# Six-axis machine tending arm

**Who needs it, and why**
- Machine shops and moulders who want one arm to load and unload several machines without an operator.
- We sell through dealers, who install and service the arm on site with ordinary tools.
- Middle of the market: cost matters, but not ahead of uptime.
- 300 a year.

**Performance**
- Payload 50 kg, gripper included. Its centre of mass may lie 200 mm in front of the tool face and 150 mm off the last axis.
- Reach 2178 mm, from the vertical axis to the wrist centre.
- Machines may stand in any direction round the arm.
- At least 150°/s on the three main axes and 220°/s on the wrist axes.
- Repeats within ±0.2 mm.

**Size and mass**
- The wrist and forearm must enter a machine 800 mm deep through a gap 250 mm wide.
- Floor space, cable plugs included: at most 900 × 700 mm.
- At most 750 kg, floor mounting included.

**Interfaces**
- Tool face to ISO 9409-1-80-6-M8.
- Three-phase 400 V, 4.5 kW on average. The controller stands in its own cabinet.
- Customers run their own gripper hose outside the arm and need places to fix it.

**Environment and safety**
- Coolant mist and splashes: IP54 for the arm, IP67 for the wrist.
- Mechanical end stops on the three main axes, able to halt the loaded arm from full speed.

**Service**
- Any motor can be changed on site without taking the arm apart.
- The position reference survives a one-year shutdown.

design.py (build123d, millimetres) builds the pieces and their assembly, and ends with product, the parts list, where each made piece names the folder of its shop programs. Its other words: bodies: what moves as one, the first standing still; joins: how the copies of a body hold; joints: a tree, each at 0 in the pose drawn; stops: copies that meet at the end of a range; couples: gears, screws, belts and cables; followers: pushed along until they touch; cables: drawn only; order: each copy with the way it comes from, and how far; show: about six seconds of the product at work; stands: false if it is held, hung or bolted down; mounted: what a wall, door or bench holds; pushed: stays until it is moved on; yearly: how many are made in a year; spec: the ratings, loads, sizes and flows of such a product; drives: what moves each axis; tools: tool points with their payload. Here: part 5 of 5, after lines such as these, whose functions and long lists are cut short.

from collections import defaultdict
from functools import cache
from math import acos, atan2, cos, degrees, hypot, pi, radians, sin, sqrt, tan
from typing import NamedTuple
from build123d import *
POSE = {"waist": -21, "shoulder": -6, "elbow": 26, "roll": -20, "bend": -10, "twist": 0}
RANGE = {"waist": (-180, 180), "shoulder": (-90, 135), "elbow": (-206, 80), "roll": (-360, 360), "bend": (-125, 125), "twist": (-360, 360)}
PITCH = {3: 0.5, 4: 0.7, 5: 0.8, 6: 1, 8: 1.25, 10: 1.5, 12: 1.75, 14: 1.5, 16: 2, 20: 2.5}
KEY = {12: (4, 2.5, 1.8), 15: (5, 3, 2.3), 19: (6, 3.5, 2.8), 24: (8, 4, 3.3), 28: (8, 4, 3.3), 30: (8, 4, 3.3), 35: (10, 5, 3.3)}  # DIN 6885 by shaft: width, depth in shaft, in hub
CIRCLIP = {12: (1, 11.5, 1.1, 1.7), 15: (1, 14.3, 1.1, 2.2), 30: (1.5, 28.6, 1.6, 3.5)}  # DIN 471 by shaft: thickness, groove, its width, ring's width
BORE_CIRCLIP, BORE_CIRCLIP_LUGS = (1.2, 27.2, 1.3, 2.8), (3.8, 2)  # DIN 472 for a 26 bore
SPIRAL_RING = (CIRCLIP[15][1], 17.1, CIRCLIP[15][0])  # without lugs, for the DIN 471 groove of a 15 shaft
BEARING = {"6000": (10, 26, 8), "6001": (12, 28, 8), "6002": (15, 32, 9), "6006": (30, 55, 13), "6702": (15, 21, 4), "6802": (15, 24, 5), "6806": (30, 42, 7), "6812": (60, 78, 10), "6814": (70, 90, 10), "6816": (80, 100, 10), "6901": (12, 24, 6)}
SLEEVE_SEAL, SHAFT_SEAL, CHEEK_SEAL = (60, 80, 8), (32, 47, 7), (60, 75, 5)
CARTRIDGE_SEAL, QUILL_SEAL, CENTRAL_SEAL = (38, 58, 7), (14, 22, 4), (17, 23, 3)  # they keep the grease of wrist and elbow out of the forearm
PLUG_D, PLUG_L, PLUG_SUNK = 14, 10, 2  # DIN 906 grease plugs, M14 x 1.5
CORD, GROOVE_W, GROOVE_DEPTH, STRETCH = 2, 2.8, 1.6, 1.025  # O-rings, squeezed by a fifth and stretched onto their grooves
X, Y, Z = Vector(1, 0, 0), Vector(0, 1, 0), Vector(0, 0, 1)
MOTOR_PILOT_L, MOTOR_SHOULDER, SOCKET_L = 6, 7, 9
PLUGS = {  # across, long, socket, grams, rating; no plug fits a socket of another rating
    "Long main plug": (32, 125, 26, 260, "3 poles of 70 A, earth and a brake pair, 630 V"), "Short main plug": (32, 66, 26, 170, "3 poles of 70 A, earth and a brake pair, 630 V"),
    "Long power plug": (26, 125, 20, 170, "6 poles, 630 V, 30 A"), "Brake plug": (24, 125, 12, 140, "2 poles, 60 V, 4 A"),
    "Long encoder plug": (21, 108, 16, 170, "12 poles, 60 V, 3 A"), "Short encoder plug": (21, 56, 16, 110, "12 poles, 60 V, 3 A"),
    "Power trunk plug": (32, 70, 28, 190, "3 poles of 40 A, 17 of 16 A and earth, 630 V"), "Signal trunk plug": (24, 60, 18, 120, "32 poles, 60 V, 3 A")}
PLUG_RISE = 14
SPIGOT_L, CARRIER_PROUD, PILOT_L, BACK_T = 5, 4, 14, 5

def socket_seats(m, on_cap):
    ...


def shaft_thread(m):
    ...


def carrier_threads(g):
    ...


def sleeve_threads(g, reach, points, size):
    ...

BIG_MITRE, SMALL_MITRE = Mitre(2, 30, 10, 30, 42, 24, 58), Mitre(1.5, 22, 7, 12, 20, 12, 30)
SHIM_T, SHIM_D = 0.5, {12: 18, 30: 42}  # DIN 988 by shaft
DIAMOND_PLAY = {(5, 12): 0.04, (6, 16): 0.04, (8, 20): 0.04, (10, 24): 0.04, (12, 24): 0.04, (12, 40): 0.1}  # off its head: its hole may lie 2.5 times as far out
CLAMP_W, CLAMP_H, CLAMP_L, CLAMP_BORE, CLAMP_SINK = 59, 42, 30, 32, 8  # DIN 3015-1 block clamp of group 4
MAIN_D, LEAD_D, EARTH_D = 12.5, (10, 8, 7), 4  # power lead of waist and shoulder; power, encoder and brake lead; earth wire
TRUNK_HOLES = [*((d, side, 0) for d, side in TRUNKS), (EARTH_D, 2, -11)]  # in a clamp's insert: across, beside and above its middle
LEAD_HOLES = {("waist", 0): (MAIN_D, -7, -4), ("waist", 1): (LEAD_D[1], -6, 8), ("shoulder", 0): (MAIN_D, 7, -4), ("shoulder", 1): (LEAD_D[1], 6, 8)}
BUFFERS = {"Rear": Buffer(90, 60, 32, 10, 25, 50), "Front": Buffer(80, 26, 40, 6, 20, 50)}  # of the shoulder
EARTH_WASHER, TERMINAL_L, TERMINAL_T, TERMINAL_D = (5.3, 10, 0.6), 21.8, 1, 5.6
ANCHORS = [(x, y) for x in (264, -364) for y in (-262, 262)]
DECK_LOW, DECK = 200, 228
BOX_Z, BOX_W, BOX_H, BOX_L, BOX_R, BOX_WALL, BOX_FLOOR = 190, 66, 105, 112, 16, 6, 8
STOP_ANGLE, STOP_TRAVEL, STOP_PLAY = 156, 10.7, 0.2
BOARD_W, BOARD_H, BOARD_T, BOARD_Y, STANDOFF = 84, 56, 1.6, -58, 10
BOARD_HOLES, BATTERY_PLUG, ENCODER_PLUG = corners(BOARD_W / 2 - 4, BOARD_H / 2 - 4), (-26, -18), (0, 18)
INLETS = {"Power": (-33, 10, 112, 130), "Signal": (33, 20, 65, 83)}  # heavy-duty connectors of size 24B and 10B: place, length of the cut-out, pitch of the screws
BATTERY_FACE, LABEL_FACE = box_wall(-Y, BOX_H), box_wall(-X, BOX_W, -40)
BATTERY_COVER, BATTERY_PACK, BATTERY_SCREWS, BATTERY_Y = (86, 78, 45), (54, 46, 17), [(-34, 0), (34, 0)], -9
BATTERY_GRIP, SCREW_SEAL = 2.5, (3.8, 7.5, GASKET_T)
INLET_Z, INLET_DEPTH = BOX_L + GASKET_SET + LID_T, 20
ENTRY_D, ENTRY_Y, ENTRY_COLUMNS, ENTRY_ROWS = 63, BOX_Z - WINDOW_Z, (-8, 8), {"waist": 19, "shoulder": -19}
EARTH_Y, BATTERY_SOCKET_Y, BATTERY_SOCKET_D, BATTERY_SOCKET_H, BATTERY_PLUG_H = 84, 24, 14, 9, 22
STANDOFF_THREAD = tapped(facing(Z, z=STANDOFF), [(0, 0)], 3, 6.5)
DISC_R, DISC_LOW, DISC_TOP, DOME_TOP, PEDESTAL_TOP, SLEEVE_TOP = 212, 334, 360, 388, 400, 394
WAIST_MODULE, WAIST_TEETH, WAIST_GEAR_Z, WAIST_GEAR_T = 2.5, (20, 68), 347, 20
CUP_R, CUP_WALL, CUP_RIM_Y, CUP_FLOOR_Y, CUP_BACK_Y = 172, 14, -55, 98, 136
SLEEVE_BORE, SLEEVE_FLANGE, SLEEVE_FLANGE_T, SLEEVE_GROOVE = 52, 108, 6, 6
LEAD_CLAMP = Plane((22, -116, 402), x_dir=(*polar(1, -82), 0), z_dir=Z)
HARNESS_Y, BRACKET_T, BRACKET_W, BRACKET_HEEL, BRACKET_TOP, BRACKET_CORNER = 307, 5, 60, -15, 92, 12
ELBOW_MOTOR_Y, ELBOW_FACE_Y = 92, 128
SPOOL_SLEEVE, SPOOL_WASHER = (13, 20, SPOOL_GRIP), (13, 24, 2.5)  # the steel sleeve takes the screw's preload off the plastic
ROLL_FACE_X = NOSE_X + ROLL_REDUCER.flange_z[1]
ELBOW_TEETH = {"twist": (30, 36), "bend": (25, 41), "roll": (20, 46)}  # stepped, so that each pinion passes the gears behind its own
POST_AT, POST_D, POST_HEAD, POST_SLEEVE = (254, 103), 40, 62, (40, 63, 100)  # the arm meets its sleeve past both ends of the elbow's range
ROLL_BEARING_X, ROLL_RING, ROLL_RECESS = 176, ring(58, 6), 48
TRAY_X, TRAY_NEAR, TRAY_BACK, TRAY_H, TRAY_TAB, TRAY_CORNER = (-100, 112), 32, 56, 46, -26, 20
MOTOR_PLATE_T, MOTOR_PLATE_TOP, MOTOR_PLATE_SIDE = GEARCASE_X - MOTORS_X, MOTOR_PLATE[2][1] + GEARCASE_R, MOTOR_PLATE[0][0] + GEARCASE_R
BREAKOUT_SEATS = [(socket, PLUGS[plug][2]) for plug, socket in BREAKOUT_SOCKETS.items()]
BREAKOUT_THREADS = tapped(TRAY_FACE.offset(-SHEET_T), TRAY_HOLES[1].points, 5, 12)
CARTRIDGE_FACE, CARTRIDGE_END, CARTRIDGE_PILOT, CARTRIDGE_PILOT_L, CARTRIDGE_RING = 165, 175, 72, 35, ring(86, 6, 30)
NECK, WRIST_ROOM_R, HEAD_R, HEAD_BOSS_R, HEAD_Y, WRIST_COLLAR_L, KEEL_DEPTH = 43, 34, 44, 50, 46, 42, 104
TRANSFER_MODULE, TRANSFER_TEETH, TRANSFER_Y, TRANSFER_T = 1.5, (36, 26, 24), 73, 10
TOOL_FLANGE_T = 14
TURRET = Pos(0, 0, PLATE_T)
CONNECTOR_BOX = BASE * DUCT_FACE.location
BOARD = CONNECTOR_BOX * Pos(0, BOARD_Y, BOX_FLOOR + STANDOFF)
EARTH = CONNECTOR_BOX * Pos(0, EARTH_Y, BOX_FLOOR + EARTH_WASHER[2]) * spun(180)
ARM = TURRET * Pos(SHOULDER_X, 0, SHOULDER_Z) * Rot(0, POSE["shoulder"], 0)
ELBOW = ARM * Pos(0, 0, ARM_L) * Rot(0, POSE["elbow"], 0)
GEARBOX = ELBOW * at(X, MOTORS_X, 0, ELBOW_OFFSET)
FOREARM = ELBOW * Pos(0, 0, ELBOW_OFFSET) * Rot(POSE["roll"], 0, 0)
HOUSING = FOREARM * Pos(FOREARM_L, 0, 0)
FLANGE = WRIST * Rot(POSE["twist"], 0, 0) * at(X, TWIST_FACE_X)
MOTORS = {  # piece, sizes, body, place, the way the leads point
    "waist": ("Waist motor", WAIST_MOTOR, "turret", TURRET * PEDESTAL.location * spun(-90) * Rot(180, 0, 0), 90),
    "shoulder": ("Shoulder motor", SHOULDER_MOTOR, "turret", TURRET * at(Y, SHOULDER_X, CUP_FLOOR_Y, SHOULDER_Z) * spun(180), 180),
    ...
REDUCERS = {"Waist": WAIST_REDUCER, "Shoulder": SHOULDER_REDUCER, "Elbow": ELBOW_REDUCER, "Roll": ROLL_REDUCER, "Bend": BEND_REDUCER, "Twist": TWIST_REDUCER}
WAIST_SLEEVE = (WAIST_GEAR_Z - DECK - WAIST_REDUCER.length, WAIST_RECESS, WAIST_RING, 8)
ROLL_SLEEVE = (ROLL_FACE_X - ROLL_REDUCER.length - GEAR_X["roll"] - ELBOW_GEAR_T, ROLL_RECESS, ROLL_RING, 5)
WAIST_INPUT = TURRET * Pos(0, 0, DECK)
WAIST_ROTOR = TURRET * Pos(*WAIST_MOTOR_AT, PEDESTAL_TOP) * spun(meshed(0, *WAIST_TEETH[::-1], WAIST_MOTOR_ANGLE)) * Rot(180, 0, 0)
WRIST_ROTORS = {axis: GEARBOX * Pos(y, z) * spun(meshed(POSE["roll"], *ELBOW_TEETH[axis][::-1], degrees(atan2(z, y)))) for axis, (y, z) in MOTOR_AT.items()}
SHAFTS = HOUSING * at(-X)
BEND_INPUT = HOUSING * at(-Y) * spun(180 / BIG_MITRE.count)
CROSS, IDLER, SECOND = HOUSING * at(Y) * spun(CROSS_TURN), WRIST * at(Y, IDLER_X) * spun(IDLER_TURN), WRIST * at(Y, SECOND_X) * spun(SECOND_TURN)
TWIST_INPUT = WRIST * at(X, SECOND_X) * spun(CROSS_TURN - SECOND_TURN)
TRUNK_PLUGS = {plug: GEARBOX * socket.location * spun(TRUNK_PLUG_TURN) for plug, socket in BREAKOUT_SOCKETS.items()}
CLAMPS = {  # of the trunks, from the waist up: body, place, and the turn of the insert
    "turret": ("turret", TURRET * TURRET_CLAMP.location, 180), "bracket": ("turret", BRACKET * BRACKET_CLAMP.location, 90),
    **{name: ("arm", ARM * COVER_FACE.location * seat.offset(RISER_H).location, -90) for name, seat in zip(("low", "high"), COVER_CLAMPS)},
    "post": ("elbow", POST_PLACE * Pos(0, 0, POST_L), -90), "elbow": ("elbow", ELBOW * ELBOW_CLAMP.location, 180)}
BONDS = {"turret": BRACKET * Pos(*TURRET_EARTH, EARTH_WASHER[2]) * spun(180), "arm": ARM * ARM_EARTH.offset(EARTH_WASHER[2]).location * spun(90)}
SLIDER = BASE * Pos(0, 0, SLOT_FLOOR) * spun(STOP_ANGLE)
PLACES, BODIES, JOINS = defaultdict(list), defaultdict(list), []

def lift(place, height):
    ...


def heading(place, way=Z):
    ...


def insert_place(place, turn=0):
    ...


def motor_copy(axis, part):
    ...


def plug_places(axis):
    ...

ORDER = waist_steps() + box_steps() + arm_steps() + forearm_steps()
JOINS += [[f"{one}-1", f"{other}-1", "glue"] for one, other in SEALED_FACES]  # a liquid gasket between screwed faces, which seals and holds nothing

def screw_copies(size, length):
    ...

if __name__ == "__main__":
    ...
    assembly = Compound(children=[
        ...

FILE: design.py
        *screw_copies(5, 20),  # Screw M5x20
        *screw_copies(5, 30),  # Screw M5x30
        *screw_copies(5, 40),  # Screw M5x40
        *screw_copies(6, 16),  # Screw M6x16
        *screw_copies(6, 20),  # Screw M6x20
        *screw_copies(6, 25),  # Screw M6x25
        *screw_copies(6, 35),  # Screw M6x35
        *screw_copies(6, 40),  # Screw M6x40
        *screw_copies(6, 45),  # Screw M6x45
        *screw_copies(6, 80),  # Screw M6x80
        *screw_copies(8, 16),  # Screw M8x16
        *screw_copies(8, 25),  # Screw M8x25
        *screw_copies(8, 30),  # Screw M8x30
        *screw_copies(8, 35),  # Screw M8x35
        *screw_copies(8, 40),  # Screw M8x40
        *screw_copies(8, 45),  # Screw M8x45
        *screw_copies(8, 50),  # Screw M8x50
        *screw_copies(10, 25),  # Screw M10x25
        *screw_copies(10, 30),  # Screw M10x30
        *screw_copies(10, 35),  # Screw M10x35
        *screw_copies(10, 45),  # Screw M10x45
        *screw_copies(12, 25),  # Screw M12x25
        *screw_copies(12, 30),  # Screw M12x30
        *screw_copies(12, 35),  # Screw M12x35
        *screw_copies(12, 45),  # Screw M12x45
        *screw_copies(16, 50),  # Screw M16x50
        *screw_copies(16, 55),  # Screw M16x55
        *screw_copies(20, 45),  # Screw M20x45
        *screw_copies(20, 55),  # Screw M20x55
    ])


# ---------------------------------------------------------------- pieces
BLUE, BLACK, STEEL = "#1f86e0 paint", "#141416 paint", "bright steel"
IRON, CAST_ALUMINIUM, ALUMINIUM, GEAR_STEEL, SHAFT_STEEL = "ductile iron", "aluminium A356", "aluminium 6061-T6", "case-hardening steel 16MnCr5", "alloy steel 42CrMo4"

MADE = {
    ("mild steel S235", "#e4e5e7 paint"): ["Floor plate"],
    (IRON, BLACK): ["Base"],
    (IRON, BLUE): ["Turret", "Lower arm", "Elbow housing", "Wrist housing"],
    (CAST_ALUMINIUM, BLACK): ["Connector box"],
    (CAST_ALUMINIUM, BLUE): ["Forearm tube", "Wrist body"],
    (ALUMINIUM, BLUE): ["Motor plate", "Forearm hub", "Round cover", "Gear cover"],
    ("mild steel S235", BLACK): ["Connector plate"],
    ("mild steel S235", BLUE): ["Arm cover"],
    ("aluminium 5052-H32", "aluminium"): ["Rating plate", "Harness strap", "Harness tray"],
    ("ABS", "black plastic"): ["Battery cover"],
    ("rubber EPDM", "black rubber"): ["Battery gasket", "Plate gasket"],
    ("rubber NBR", "black rubber"): ["Gear gasket"],
    ("FR4", "green plastic"): ["Backup board"],
    (GEAR_STEEL, STEEL): ["Centre gear", "Waist pinion", "Twist pinion", "Bend pinion", "Roll pinion", "Twist gear", "Bend gear", "Roll gear", "Cross gear", "Idler gear", "Second gear"],
    (SHAFT_STEEL, STEEL): ["Hollow shaft", "Central shaft", "Cross shaft", "Bend quill", "Twist quill"],
    ("steel C45", STEEL): ["Cable sleeve", "Input cartridge", "Bearing spacer", "Journal", "Second cartridge", "Idler pin", "Tool flange"],
    ("acetal (POM)", "black plastic"): ["Sleeve liner", "Harness spool"],
    ("mild steel S235", "zinc steel"): ["Harness bracket"],
    (ALUMINIUM, "aluminium"): ["Clamp riser"],
    ("structural steel S355", BLUE): ["Stop plate"],
    (SHAFT_STEEL, "blackened steel"): ["Stop post", "Stop slider"],
    ("mild steel S235", "#1c1c1e paint"): ["Crush tube"]}


def bought(name, material, finish, grams=None, threads=(), **more):
    return {"bought": name, "material": material, "finish": finish, **({"grams": round(grams)} if grams else {}), **({"threads": list(threads)} if threads else {}), **more}


def thread(male, d, pitch, start, end):
    return {"male": male, "d": d, "pitch": pitch, "from": list(start), "to": list(end)}


def socket_threads(seats):
    return [thread(True, d, 1, seat.offset(1.5).origin, seat.offset(SOCKET_L).origin) for seat, d in seats]


def motor_pieces(name, m):
    sold = f"AC servo motor {m.rating}, 400 V, with 24 V brake, absolute encoder and thermistor"
    parts = {"stator": ("electrical steel M400-50A", BLACK, 0.6, socket_threads(socket_seats(m, False))), "rotor": (SHAFT_STEEL, STEEL, 0.25, shaft_thread(m).threads()), "brake": ("steel C45", "blackened steel", 0.1, ()),
             "encoder": ("PBT-GF30", "black plastic", 0.01, ()), "cap": ("aluminium A380", "#2b2b2d paint", 0.04, socket_threads(socket_seats(m, True)))}
    return {f"{name} {part}": bought(sold, material, finish, 1000 * m.kg * share, threads) for part, (material, finish, share, threads) in parts.items()}


def reducer_pieces(name, g):
    sleeve = {"Waist": WAIST_SLEEVE, "Roll": ROLL_SLEEVE}.get(name)
    parts = {"case": (BLUE, ()), "carrier": ("blackened steel", [one for holes in carrier_threads(g) for one in holes.threads()]), "input": (STEEL, sleeve_threads(g, sleeve[0], *sleeve[2:]).threads() if sleeve else ())}
    sold = f"cycloidal reducer with main bearings and seals, {g.rating}"
    return {f"{name} reducer {part}": bought(sold, "bearing steel 100Cr6", finish, 1000 * kg, threads) for (part, (finish, threads)), kg in zip(parts.items(), g.kg)}


def standard_piece(name):
    kind, size = name.split()[:2]
    if kind == "Bearing":
        return bought("ball bearing {} x {} x {}, type ".format(*BEARING[size]) + size + "-2RS" * (size in ("6006", "6702", "6802", "6901")), "bearing steel 100Cr6", "ground steel")
    if kind == "O-ring":
        return bought(f"O-ring {(float(size) - 2 * GROOVE_DEPTH) / STRETCH:.0f} x {CORD}, NBR 70", "rubber NBR", "black rubber")
    if kind == "Key":
        return bought("parallel key DIN6885 A " + size.replace("x", " x "), "steel C45", STEEL)
    if kind == "Shim":
        return bought(f"shim ring DIN 988 {size} x {SHIM_D[int(size)]} x {SHIM_T}", "spring steel", STEEL)
    if kind == "Circlip":
        return bought(f"shaft circlip DIN 471 {size} x {CIRCLIP[int(size)][0]}", "spring steel", "blackened steel", flexible=True)
    return {"bought": f"ISO2338 {size}"} if kind == "Dowel" else {"bought": f"ISO4762 {size}", "finish": "blackened steel"}


PIECES = {name: {"folder": name.lower().replace(" ", "_"), "material": material, "finish": finish} for (material, finish), names in MADE.items() for name in names}
for name, m, *_ in MOTORS.values():
    PIECES |= motor_pieces(name, m)
for name, g in REDUCERS.items():
    PIECES |= reducer_pieces(name, g)
for name, g in (("Big", BIG_MITRE), ("Small", SMALL_MITRE)):
    PIECES[f"{name} mitre gear"] = bought(f"mitre gear, module {g.module}, {g.count} teeth, bore {g.bore} H7 with {KEY[g.bore][0]} mm keyway, case-hardened and lapped", GEAR_STEEL, STEEL)
for name, size in (("Sleeve", SLEEVE_SEAL), ("Shaft", SHAFT_SEAL), ("Cheek", CHEEK_SEAL), ("Cartridge", CARTRIDGE_SEAL), ("Quill", QUILL_SEAL), ("Central", CENTRAL_SEAL)):
    PIECES[f"{name} seal"] = bought("rotary shaft seal {} x {} x {}, type A, nbr".format(*size), "rubber NBR", "black rubber")
for end, b in BUFFERS.items():
    sold = f"polyurethane block buffer {b.length} x {b.width} x {b.height}, 95 Shore A, bonded to a steel foot with two holes for M{b.screw}"
    PIECES |= {f"{end} buffer foot": bought(sold, "mild steel S235", "zinc steel"), f"{end} buffer pad": bought(sold, "TPU", "black rubber")}
for (d, length), play in DIAMOND_PLAY.items():
    PIECES[f"Diamond pin {d}x{length}"] = bought(f"diamond locating pin, hardened and ground, shank {d} m6, head {d - play:g}, {length} long", "tool steel O1", "ground steel")
for name, (_, _, socket, grams, rating) in PLUGS.items():
    PIECES[name] = bought(f"angled keyed {name.lower()}, {rating}", "brass C360", "nickel", grams, [thread(False, socket, 1, (0, 0, 1.5), (0, 0, SOCKET_L + 1))])
for kind, name, grams in (("Power", "24B, modular, 6 poles of 70 A, 3 of 40 A, 21 of 16 A and earth, 500 V", 380), ("Signal", "10B, modular, 50 poles and earth, 50 V", 230)):
    PIECES |= {f"{kind} {part}": bought(f"heavy-duty connector with flange gasket and two levers, size {name}", "aluminium A380", "#9a9da1 paint", grams) for part in ("inlet", "hood")}
PIECES |= {
    "Breakout": bought("potted breakout of the wiring harness with two keyed sockets, 500 V", "PA6-GF30", "black plastic", 420, BREAKOUT_THREADS.threads() + socket_threads(BREAKOUT_SEATS)),
    "Battery pack": bought("primary lithium battery pack 3.6 V 7.8 Ah, with fuse and lead", "PVC", "#6a3d9a plastic", 62),
    "Standoff": bought("male-female hexagon standoff M3 x 10 + 6", "brass C360", "brass", 2, [thread(True, 3, PITCH[3], (0, 0, 0), (0, 0, -6)), *STANDOFF_THREAD.threads()]),
    "Block clamp": bought(f"block clamp DIN 3015-1, group 4, {CLAMP_BORE} mm", "PP", "black plastic"),
    "Trunk insert": bought(f"slit insert for a {CLAMP_BORE} mm block clamp, for two trunks and an earth wire", "rubber NBR", "black rubber"),
    "Lead insert": bought(f"slit insert for a {CLAMP_BORE} mm block clamp, for four leads", "rubber NBR", "black rubber"),
    "Bore circlip": bought(f"bore circlip DIN 472 26 x {BORE_CIRCLIP[0]}", "spring steel", "blackened steel", flexible=True),
    "Spiral ring": bought("spiral retaining ring without lugs for a 15 shaft, {} x {} x {}".format(*SPIRAL_RING), "spring steel", "blackened steel", flexible=True),
    "Post sleeve": bought("cast polyurethane tube {1} x {0}, 90 Shore A, sold cut to {2}".format(*POST_SLEEVE), "TPU", "black rubber"),
    "Cable entry": bought(f"slit sealing grommet for a {ENTRY_D} mm hole, with strain relief for six cables", "rubber EPDM", "black rubber"),
    "Battery socket": bought("keyed panel socket M8, 2 poles, with an M14 x 1.5 body and a lead to an XH plug", "brass C360", "nickel", 12,
                             [thread(True, BATTERY_SOCKET_D, PITCH[BATTERY_SOCKET_D], (0, 0, 0), (0, 0, -BOX_WALL - 3)), thread(True, 8, 1, (0, 0, 3), (0, 0, BATTERY_SOCKET_H))]),
    "Battery plug": bought("keyed plug M8, 2 poles, on the battery's lead", "brass C360", "black plastic", 6, [thread(False, 8, 1, (0, 0, 3), (0, 0, BATTERY_SOCKET_H + 0.5))]),
    "Earth terminal": bought("insulated ring lug for an M5 earth screw, 4 mm2", "copper, tinned", "tin", 2),
    "Screw seal": bought("rubber sealing washer for M4, {} x {} x {}".format(*SCREW_SEAL), "rubber EPDM", "black rubber"),
    "Lock washer": bought("serrated lock washer DIN 6798 A M5", "spring steel", "zinc steel"),
    "Floor anchor": bought("bonded floor anchor M16 x 190 with nut and washer", "bolt steel 23MnB4", "zinc steel"),
    "Grease plug": bought("taper screw plug DIN906 M14x1.5", "mild steel S235", "zinc steel", 9, [thread(True, PLUG_D, PITCH[PLUG_D], (0, 0, 0), (0, 0, -PLUG_L))]),
    "End washer M8": bought("thick washer DIN 6340 M8, 23 x 4", "steel C45", "zinc steel"),
    "End washer M10": bought("thick washer DIN 6340 M10, 28 x 4", "steel C45", "zinc steel"),
    "Spool sleeve": bought("steel spacer sleeve {} x {} x {}".format(*SPOOL_SLEEVE), "mild steel S235", "zinc steel"),
    "Washer M6": {"bought": "ISO7089 M6"},
    "Washer M12": {"bought": "ISO7089 M12"}}
PIECES |= {name: standard_piece(name) for name in PLACES if name not in PIECES}


# ---------------------------------------------------------------- motion
def hinge(name, on, moves, place, way=Z):
    span = {"range": [limit - POSE[name] for limit in RANGE[name]]} if name in RANGE else {}
    return {"name": name, "type": "hinge", "on": on, "moves": moves, "at": list(place.position), "axis": heading(place, way), **span}


def couple(follows, drive, ratio, *between, **more):
    return {"follows": follows, "drive": drive, "ratio": ratio, "between": list(between), **more}


def geared(name, follows, way, moved):
    """A reducer's input follows its joint; moved: the part that the joint turns."""
    return couple(follows, name.lower(), way * REDUCERS[name].ratio, f"{name} reducer input-1", f"{name} reducer {moved}-1", unit=True)


# The twist shaft's front bearing sits in the bend shaft, and the cross shaft's bearings in the journal; each is counted from the link of the gear that it meets
SPINDLES = [  # body, what carries it, place, axis
    ("waist input", "turret", WAIST_INPUT, Z), ("waist rotor", "turret", WAIST_ROTOR, -Z), ("shoulder rotor", "turret", MOTORS["shoulder"][3], Z), ("elbow rotor", "elbow", MOTORS["elbow"][3], Z),
    *[(f"{axis} rotor", "elbow", place, Z) for axis, place in WRIST_ROTORS.items()], ("roll input", "elbow", FOREARM * Pos(ROLL_BEARING_X, 0, 0), X),
    ("bend shaft", "forearm", lift(SHAFTS, CARTRIDGE_FACE), -Z), ("bend input", "forearm", lift(BEND_INPUT, HEAD_Y), -Z), ("twist shaft", "elbow", lift(GEARBOX, MOTOR_PLATE_T), Z),
    ("cross shaft", "wrist", lift(CROSS, HEAD_Y), Z), ("idler", "wrist", lift(IDLER, TRANSFER_Y), Z), ("second shaft", "wrist", lift(SECOND, HEAD_Y), Z), ("twist input", "wrist", lift(TWIST_INPUT, SMALL_MITRE.back), Z)]
JOINTS = [
    hinge("waist", "base", "turret", WAIST_INPUT), hinge("shoulder", "turret", "arm", ARM * Pos(0, CUP_BACK_Y, 0), Y), hinge("elbow", "arm", "elbow", ELBOW * Pos(0, ELBOW_FACE_Y, 0), Y),
    hinge("roll", "elbow", "forearm", FOREARM * Pos(ROLL_FACE_X, 0, 0), X), hinge("bend", "forearm", "wrist", HOUSING, Y), hinge("twist", "wrist", "flange", FLANGE),
    *[hinge(body, on, body, place, way) for body, on, place, way in SPINDLES],
    hinge("stop slider", "base", "stop slider", SLIDER) | {"range": [-STOP_TRAVEL, STOP_TRAVEL]}]
SPUR = {axis: -gear / small for axis, (small, gear) in ELBOW_TEETH.items()}
# The wrist is a differential: the bend motor also turns with roll, and the twist motor with roll and bend. Each couple gives the share of its own axis alone
COUPLES = [
    geared("Waist", "waist input", -1, "case"), couple("waist rotor", "waist input", -WAIST_TEETH[1] / WAIST_TEETH[0], "Waist pinion-1", "Centre gear-1"),
    geared("Shoulder", "shoulder rotor", -1, "case"), geared("Elbow", "elbow rotor", 1, "carrier"),
    geared("Roll", "roll input", 1, "carrier"), couple("roll rotor", "roll input", SPUR["roll"], "Roll pinion-1", "Roll gear-1"),
    geared("Bend", "bend input", -1, "case"), couple("bend shaft", "bend input", -1, "Big mitre gear-1", "Big mitre gear-2"), couple("bend rotor", "bend shaft", SPUR["bend"], "Bend pinion-1", "Bend gear-1"),
    geared("Twist", "twist input", 1, "carrier"), couple("second shaft", "twist input", -1, "Small mitre gear-3", "Small mitre gear-4"),
    couple("idler", "second shaft", -TRANSFER_TEETH[2] / TRANSFER_TEETH[1], "Idler gear-1", "Second gear-1"), couple("cross shaft", "idler", -TRANSFER_TEETH[1] / TRANSFER_TEETH[0], "Cross gear-1", "Idler gear-1"),
    couple("twist shaft", "cross shaft", 1, "Small mitre gear-1", "Small mitre gear-2"), couple("twist rotor", "twist shaft", SPUR["twist"], "Twist pinion-1", "Twist gear-1")]
RATINGS = {"waist": (1960, 4900, 180), "shoulder": (3380, 9300, 175), "elbow": (1500, 4000, 178), "roll": (265, 660, 250), "bend": (245, 610, 250), "twist": (167, 410, 360)}  # rated, peak, speed
TURNS_WITH = {"bend": {"with": "roll"}, "twist": {"with": "bend"}}  # twist turns with roll too
DRIVES = [
    {"joint": axis, "by": [motor_copy(axis, "stator"), motor_copy(axis, "rotor")], "rated": rated, "peak": peak, "speed": speed, "brake": True, **TURNS_WITH.get(axis, {})}
    for axis, (rated, peak, speed) in RATINGS.items()]


# ---------------------------------------------------------------- harness
def run(body, frame, *points, way=Vector()):
    """A stretch of cable on one body; way: where a plug, a clamp or a bore holds it straight."""
    return [(body, (frame * Pos(*point)).position, Vector(heading(frame, way))) for point in points]


def backward(stretch):
    return [(body, point, -way) for body, point, way in stretch[::-1]]


def cable(d, finish, *stretches):
    """Where nothing holds it, it takes the way that bends it evenly."""
    bodies, points, held = zip(*[one for stretch in stretches for one in stretch])
    ways = list(held)
    for k in [k for k, way in enumerate(held) if not way.length] * 8:
        back, on = points[k] - points[k - 1], points[k + 1] - points[k]
        ways[k] = ((back.normalized() * 3 - ways[k - 1]) / back.length + (on.normalized() * 3 - ways[k + 1]) / on.length).normalized()
    return {"d": d, "finish": finish, "through": [[body, list(point), list(way)] for body, point, way in zip(bodies, points, ways)]}


def out_of(plug, body, place):
    d, length, *_ = PLUGS[plug]
    return run(body, place, (length - d / 2 - 1, 0, PLUG_RISE + 4), way=X)


def from_plug(axis, k):
    """k: 0 for the power lead, 1 for the encoder's, 2 for the brake's."""
    _, m, body, _, _ = MOTORS[axis]
    return out_of(m.plugs[k], body, plug_places(axis)[k])


def gripped(hole, body, place, turn=0):
    return run(body, insert_place(place, turn), *[(x, *hole[1:]) for x in (-CLAMP_L / 2, CLAMP_L / 2)], way=X)


def swung(hole, joint):
    """The free length across a joint."""
    return [one for body, frame, x, z, angle in SPANS[joint] for one in run(body, frame * Pos(x, HARNESS_Y, z) * Rot(0, -angle, 0), (0, -hole[1], -hole[2]), way=X)]


def at_inlet(kind, y, way=-Z):
    x, middle, _, _ = INLETS[kind]
    return run("base", CONNECTOR_BOX, (x * 0.8, middle + y, INLET_Z - INLET_DEPTH), way=way)


def from_inlet(kind, u, v, place, loop):
    """From an inlet through the cable entry, round a slack loop in the base and up the sleeve; u, v: its place in the entry."""
    entry = run("base", CONNECTOR_BOX, *[(u, ENTRY_Y + v, z) for z in (BOX_FLOOR + 3, -4)], way=-Z)
    sleeve = run("base", TURRET, (*place, DECK - SPIGOT_L - SLEEVE_FLANGE_T), way=Z) + run("turret", TURRET, (*place, SLEEVE_TOP - 19), way=Z)
    return at_inlet(kind, ENTRY_Y + 0.8 * v - 14) + entry + run("base", TURRET, *loop) + sleeve


def trunk(kind, hole):
    """From its inlet to its plug on the breakout."""
    place, loop, rise, round_turret, to_elbow = TRUNK_WAYS[kind]
    clamp, plug = {name: gripped(hole, *where) for name, where in CLAMPS.items()}, f"{kind} trunk plug"
    turret = run("turret", TURRET, *rise) + clamp["turret"] + run("turret", TURRET, *round_turret) + clamp["bracket"]
    arm = swung(hole, "shoulder") + clamp["low"] + clamp["high"] + swung(hole, "elbow")
    elbow = clamp["post"] + run("elbow", ELBOW, *to_elbow) + clamp["elbow"] + backward(out_of(plug, "elbow", TRUNK_PLUGS[plug]))
    return cable(hole[0], GREY, from_inlet(kind, 2 * hole[1], 0, place, loop), turret, arm, elbow)


def turret_lead(axis, k):
    hole, (place, loop, rise, to_plug) = LEAD_HOLES[axis, k], TURRET_LEADS[axis, k]
    turret = run("turret", TURRET, *rise) + gripped(hole, "turret", TURRET * LEAD_CLAMP.location) + run("turret", TURRET, *to_plug)
    return cable(hole[0], LEAD_COLOURS[k], from_inlet(list(INLETS)[k], ENTRY_COLUMNS[k], ENTRY_ROWS[axis], place, loop), turret, backward(from_plug(axis, k)))


def elbow_lead(axis, k):
    """The near motors' leads pass under the tray to the breakout's side, and the others enter its underside."""
    *way, end = ELBOW_LEADS[axis][k]
    return cable(LEAD_D[k], LEAD_COLOURS[k], from_plug(axis, k), run("elbow", ELBOW, *way), run("elbow", ELBOW, end, way=Y if end[1] == TRAY_BACK else Z))


def from_lug(body, place):
    return run(body, place, (TERMINAL_L, 0, TERMINAL_D / 2), way=X)


def arm_bond(hole):
    turret = from_lug("turret", BONDS["turret"]) + run("turret", TURRET, *BOND_WAYS["turret"]) + gripped(hole, *CLAMPS["bracket"])
    arm = swung(hole, "shoulder") + gripped(hole, *CLAMPS["low"]) + run("arm", ARM, *BOND_WAYS["arm"]) + backward(from_lug("arm", BONDS["arm"]))
    return cable(EARTH_D, GREEN_YELLOW, turret, arm)


def battery_wires(side, finish):
    """From the pack to its plug, and from the socket to the board."""
    wall = CONNECTOR_BOX * BATTERY_FACE.location
    return [cable(1.6, finish, run("base", wall, (side, 0, BATTERY_PACK[2]), way=Z), run("base", wall, (side, BATTERY_SOCKET_Y / 2, 31)), run("base", wall, (side, BATTERY_SOCKET_Y, BATTERY_PLUG_H), way=-Z)),
            cable(1.6, finish, run("base", wall, (0, BATTERY_SOCKET_Y - side, -BOX_WALL - 3), way=-Z), run("base", BOARD, (BATTERY_PLUG[0] + side, BATTERY_PLUG[1], BOARD_T), way=-Z))]


GREY, GREEN_YELLOW, LEAD_COLOURS = "#6c6e71 plastic", "#9acd32 plastic", ("#f08a24 plastic", "#3fb36a plastic", "black rubber")
SPANS = {  # body, frame, x, z and heading; 745 mm lie across the shoulder and 640 mm across the elbow, which bend to no less than 80 mm
    "shoulder": [("turret", TURRET, 146, 580, 31), ("arm", ARM, 86, 92, 42), ("arm", ARM, 102, 240, 128)],
    "elbow": [("arm", ARM, -62, 722, 95), ("elbow", ELBOW, 38, 30, 38)]}
TRUNK_WAYS = {  # place in the sleeve, loop in the base, rise to the turret's clamp, bow to the bracket, and way from the post to the elbow's clamp
    "Power": ((-7, 7), [(-144, 16, 119), (-58, 27, 130)], [(-15, 12, 405), (-34, 26, 424), (-68, 46, 426), (-103, 64, 402)], [(-223, 141, 383), (-232, 228, 378), (-168, 297, 392)], [(346, 254, 139), (323, 150, 171), (237, 111, 218)]),
    "Signal": ((7, 13), [(-159, 40, 124), (-45, 37, 118)], [(-13, 30, 418), (-39, 45, 422), (-77, 67, 397)], [(-209, 151, 385), (-216, 222, 382), (-160, 284, 395)], [(333, 246, 133), (311, 155, 159), (231, 116, 204)])}
TURRET_LEADS = {  # place in the sleeve, loop in the base, rise to the clamp, and way on to the plug
    ("waist", 0): ((-7, -12), [(-148, 6, 95), (-48, -25, 111)], [(-6, -23, 407), (-3, -50, 423)], [(13, -179, 441), (-16, -189, 500), (-46, -143, 580)]),
    ("waist", 1): ((-15, -3), [(-142, 49, 96), (-70, 10, 101)], [(-12, -18, 416), (-4, -48, 434)], [(11, -168, 450), (-41, -172, 520), (-88, -152, 591)]),
    ("shoulder", 0): ((8, -12), [(-152, 5, 146), (-25, -14, 126)], [(7, -23, 408), (11, -52, 424)], [(51, -168, 434), (80, -170, 459), (100, -142, 477), (85, -74, 491)]),
    ("shoulder", 1): ((5, -1), [(-140, 30, 146), (-50, 10, 143)], [(5, -13, 414), (10, -45, 434)], [(53, -160, 441), (93, -146, 453), (108, -108, 465)])}
ELBOW_LEADS = {  # to the breakout: power, encoder, brake
    "twist": ([(-42, -66, 304), (-15, -43, 319), (-10, TRAY_BACK, 322)], [(-51, -73, 253), (-12, -73, 286), (5, -43, 317), (8, TRAY_BACK, 322)], [(-54, -7, 329), (-32, 21, 324), (-26, TRAY_BACK, 322)]),
    "bend": ([(-43, -125, 197), (3, -128, 255), (26, -82, 319), (31, -18, 322), (27, TRAY_BACK, 322)], [(-36, -125, 154), (22, -123, 208), (40, -80, 303), (45, -29, 321), (47, TRAY_BACK, 322)]),
    "roll": ([(-36, 121, 154), (3, 110, 197), (11, 79, 263), (10, 71, 303)], [(-60, 112, 194), (-27, 93, 227), (-14, 71, 303)]),
    "elbow": ([(92, 1, 12), (67, 29, 77), (40, 64, 99), (20, 121, 136), (20, 118, 183), (34, 71, 303)], [(90, -10, 39), (73, 24, 84), (58, 53, 98), (44, 119, 132), (49, 110, 203), (54, 71, 303)])}
BOND_WAYS = {"turret": [(-143, 172, 381), (-152, 251, 399)], "arm": [(-38, 294, 473), (-70, 266, 526)]}

# Supply, from the cabinet (3 x 400 V, 4.5 kVA on average, 32 A breaker), whose two-channel stop circuit cuts all six servo stages and the brake supply:
#   motor rails, 400 V from one servo stage each, on the power inlet: waist 19 A (48 A peak) and shoulder 23 A (63 A peak), on poles of 70 A and orange leads of 4 mm2;
#     elbow 12 A (32 A peak; poles of 40 A, 2.5 mm2) and the three wrist motors 4.5 A (14 A peak; poles of 16 A, 0.75 mm2) on the power trunk, and from the breakout on orange leads;
#   brake rail, 24 V 5 A from the cabinet's six fused brake outputs, on a pair in each orange lead; the twist motor's on a black lead of its own;
#   protective earth, from the power inlet on a green-yellow wire to the box's earth screw, on a core of each orange lead to its motor and link, and on a second wire from the turret to the lower arm;
#   encoder rail, 5 V 1.2 A from the servo stages, on the signal inlet: encoders and winding thermistors of waist and shoulder on green leads,
#     those of elbow and wrist on the signal trunk, and from the breakout on green leads;
#   backup rail, 3.6 V 0.3 mA from the fused battery pack, through its plug and the backup board to the signal inlet and on a pair in each green lead.
# The cables are robot cable for a twist of 360 degrees a metre each way; 0.8 m of each lies free between the cable entry and the turret's clamps.
# A finished cable is changed by its plug at the top; at the foot its contact modules unclip from the inlet, and pass the hand hole and the sleeve one by one.
CABLES = [
    *[trunk(kind, hole) for kind, hole in zip(INLETS, TRUNK_HOLES)], arm_bond(TRUNK_HOLES[2]),
    *[turret_lead(*lead) for lead in TURRET_LEADS], *[elbow_lead(axis, k) for axis, ways in ELBOW_LEADS.items() for k in range(len(ways))],
    *battery_wires(-1, "red plastic"), *battery_wires(1, "black plastic"),
    cable(5, "black rubber", run("base", BOARD, (*ENCODER_PLUG, BOARD_T), way=Z), at_inlet("Signal", -22, Z)),
    cable(EARTH_D, GREEN_YELLOW, from_lug("base", EARTH), run("base", CONNECTOR_BOX, (-42, 80, 24), (-40, 66, 58)), at_inlet("Power", 48, Z))]

product = {
    "name": "Six-axis machine tending arm, 50 kg, 2178 mm",
    "yearly": 300,
    "pieces": PIECES,
    "bodies": {body: BODIES[body] for body in ["base", *(joint["moves"] for joint in JOINTS)]},
    "joins": JOINS,
    "joints": JOINTS,
    "couples": COUPLES,
    "followers": [{"joint": "stop slider", "between": ["Stop slider-1", "Turret-1"], "pushed": True}],
    "stops": [{"joint": "stop slider", "at": end, "between": ["Stop slider-1", f"Crush tube-{k}"]} for k, end in ((1, -STOP_TRAVEL), (2, STOP_TRAVEL))],
    "drives": DRIVES,
    "tools": [{"on": "Tool flange-1", "at": list(lift(FLANGE, TOOL_FLANGE_T).position), "payload_kg": 50}],
    "cables": CABLES,
    "order": ORDER,
    "show": [
        {"move": {"shoulder": 32, "elbow": -44, "roll": 20, "bend": 2}, "seconds": 1.1},
        {"move": {"shoulder": -12, "elbow": -8, "bend": 10, "twist": 180}, "seconds": 1.1},
        {"move": {"waist": -95, "roll": -70, "bend": 50}, "seconds": 1.3},
        {"move": {"shoulder": 42, "elbow": -14, "roll": 20, "bend": 52, "twist": -180}, "seconds": 1.3},
        {"move": {"waist": 0, "shoulder": 0, "elbow": 0, "roll": 0, "bend": 0, "twist": 0}, "seconds": 1.5}],
    "stands": False,
    "mounted": ["Floor plate-1", *[f"Floor anchor-{k + 1}" for k in range(len(ANCHORS))]],
    "spec": {"grams": 668000, "volts": 400, "watts": 4500, "ip": 54, "mates": [["Tool flange-1", "PCD 80"]]},  # mass: an estimate of 571 kg, and 97 kg of floor plate
}
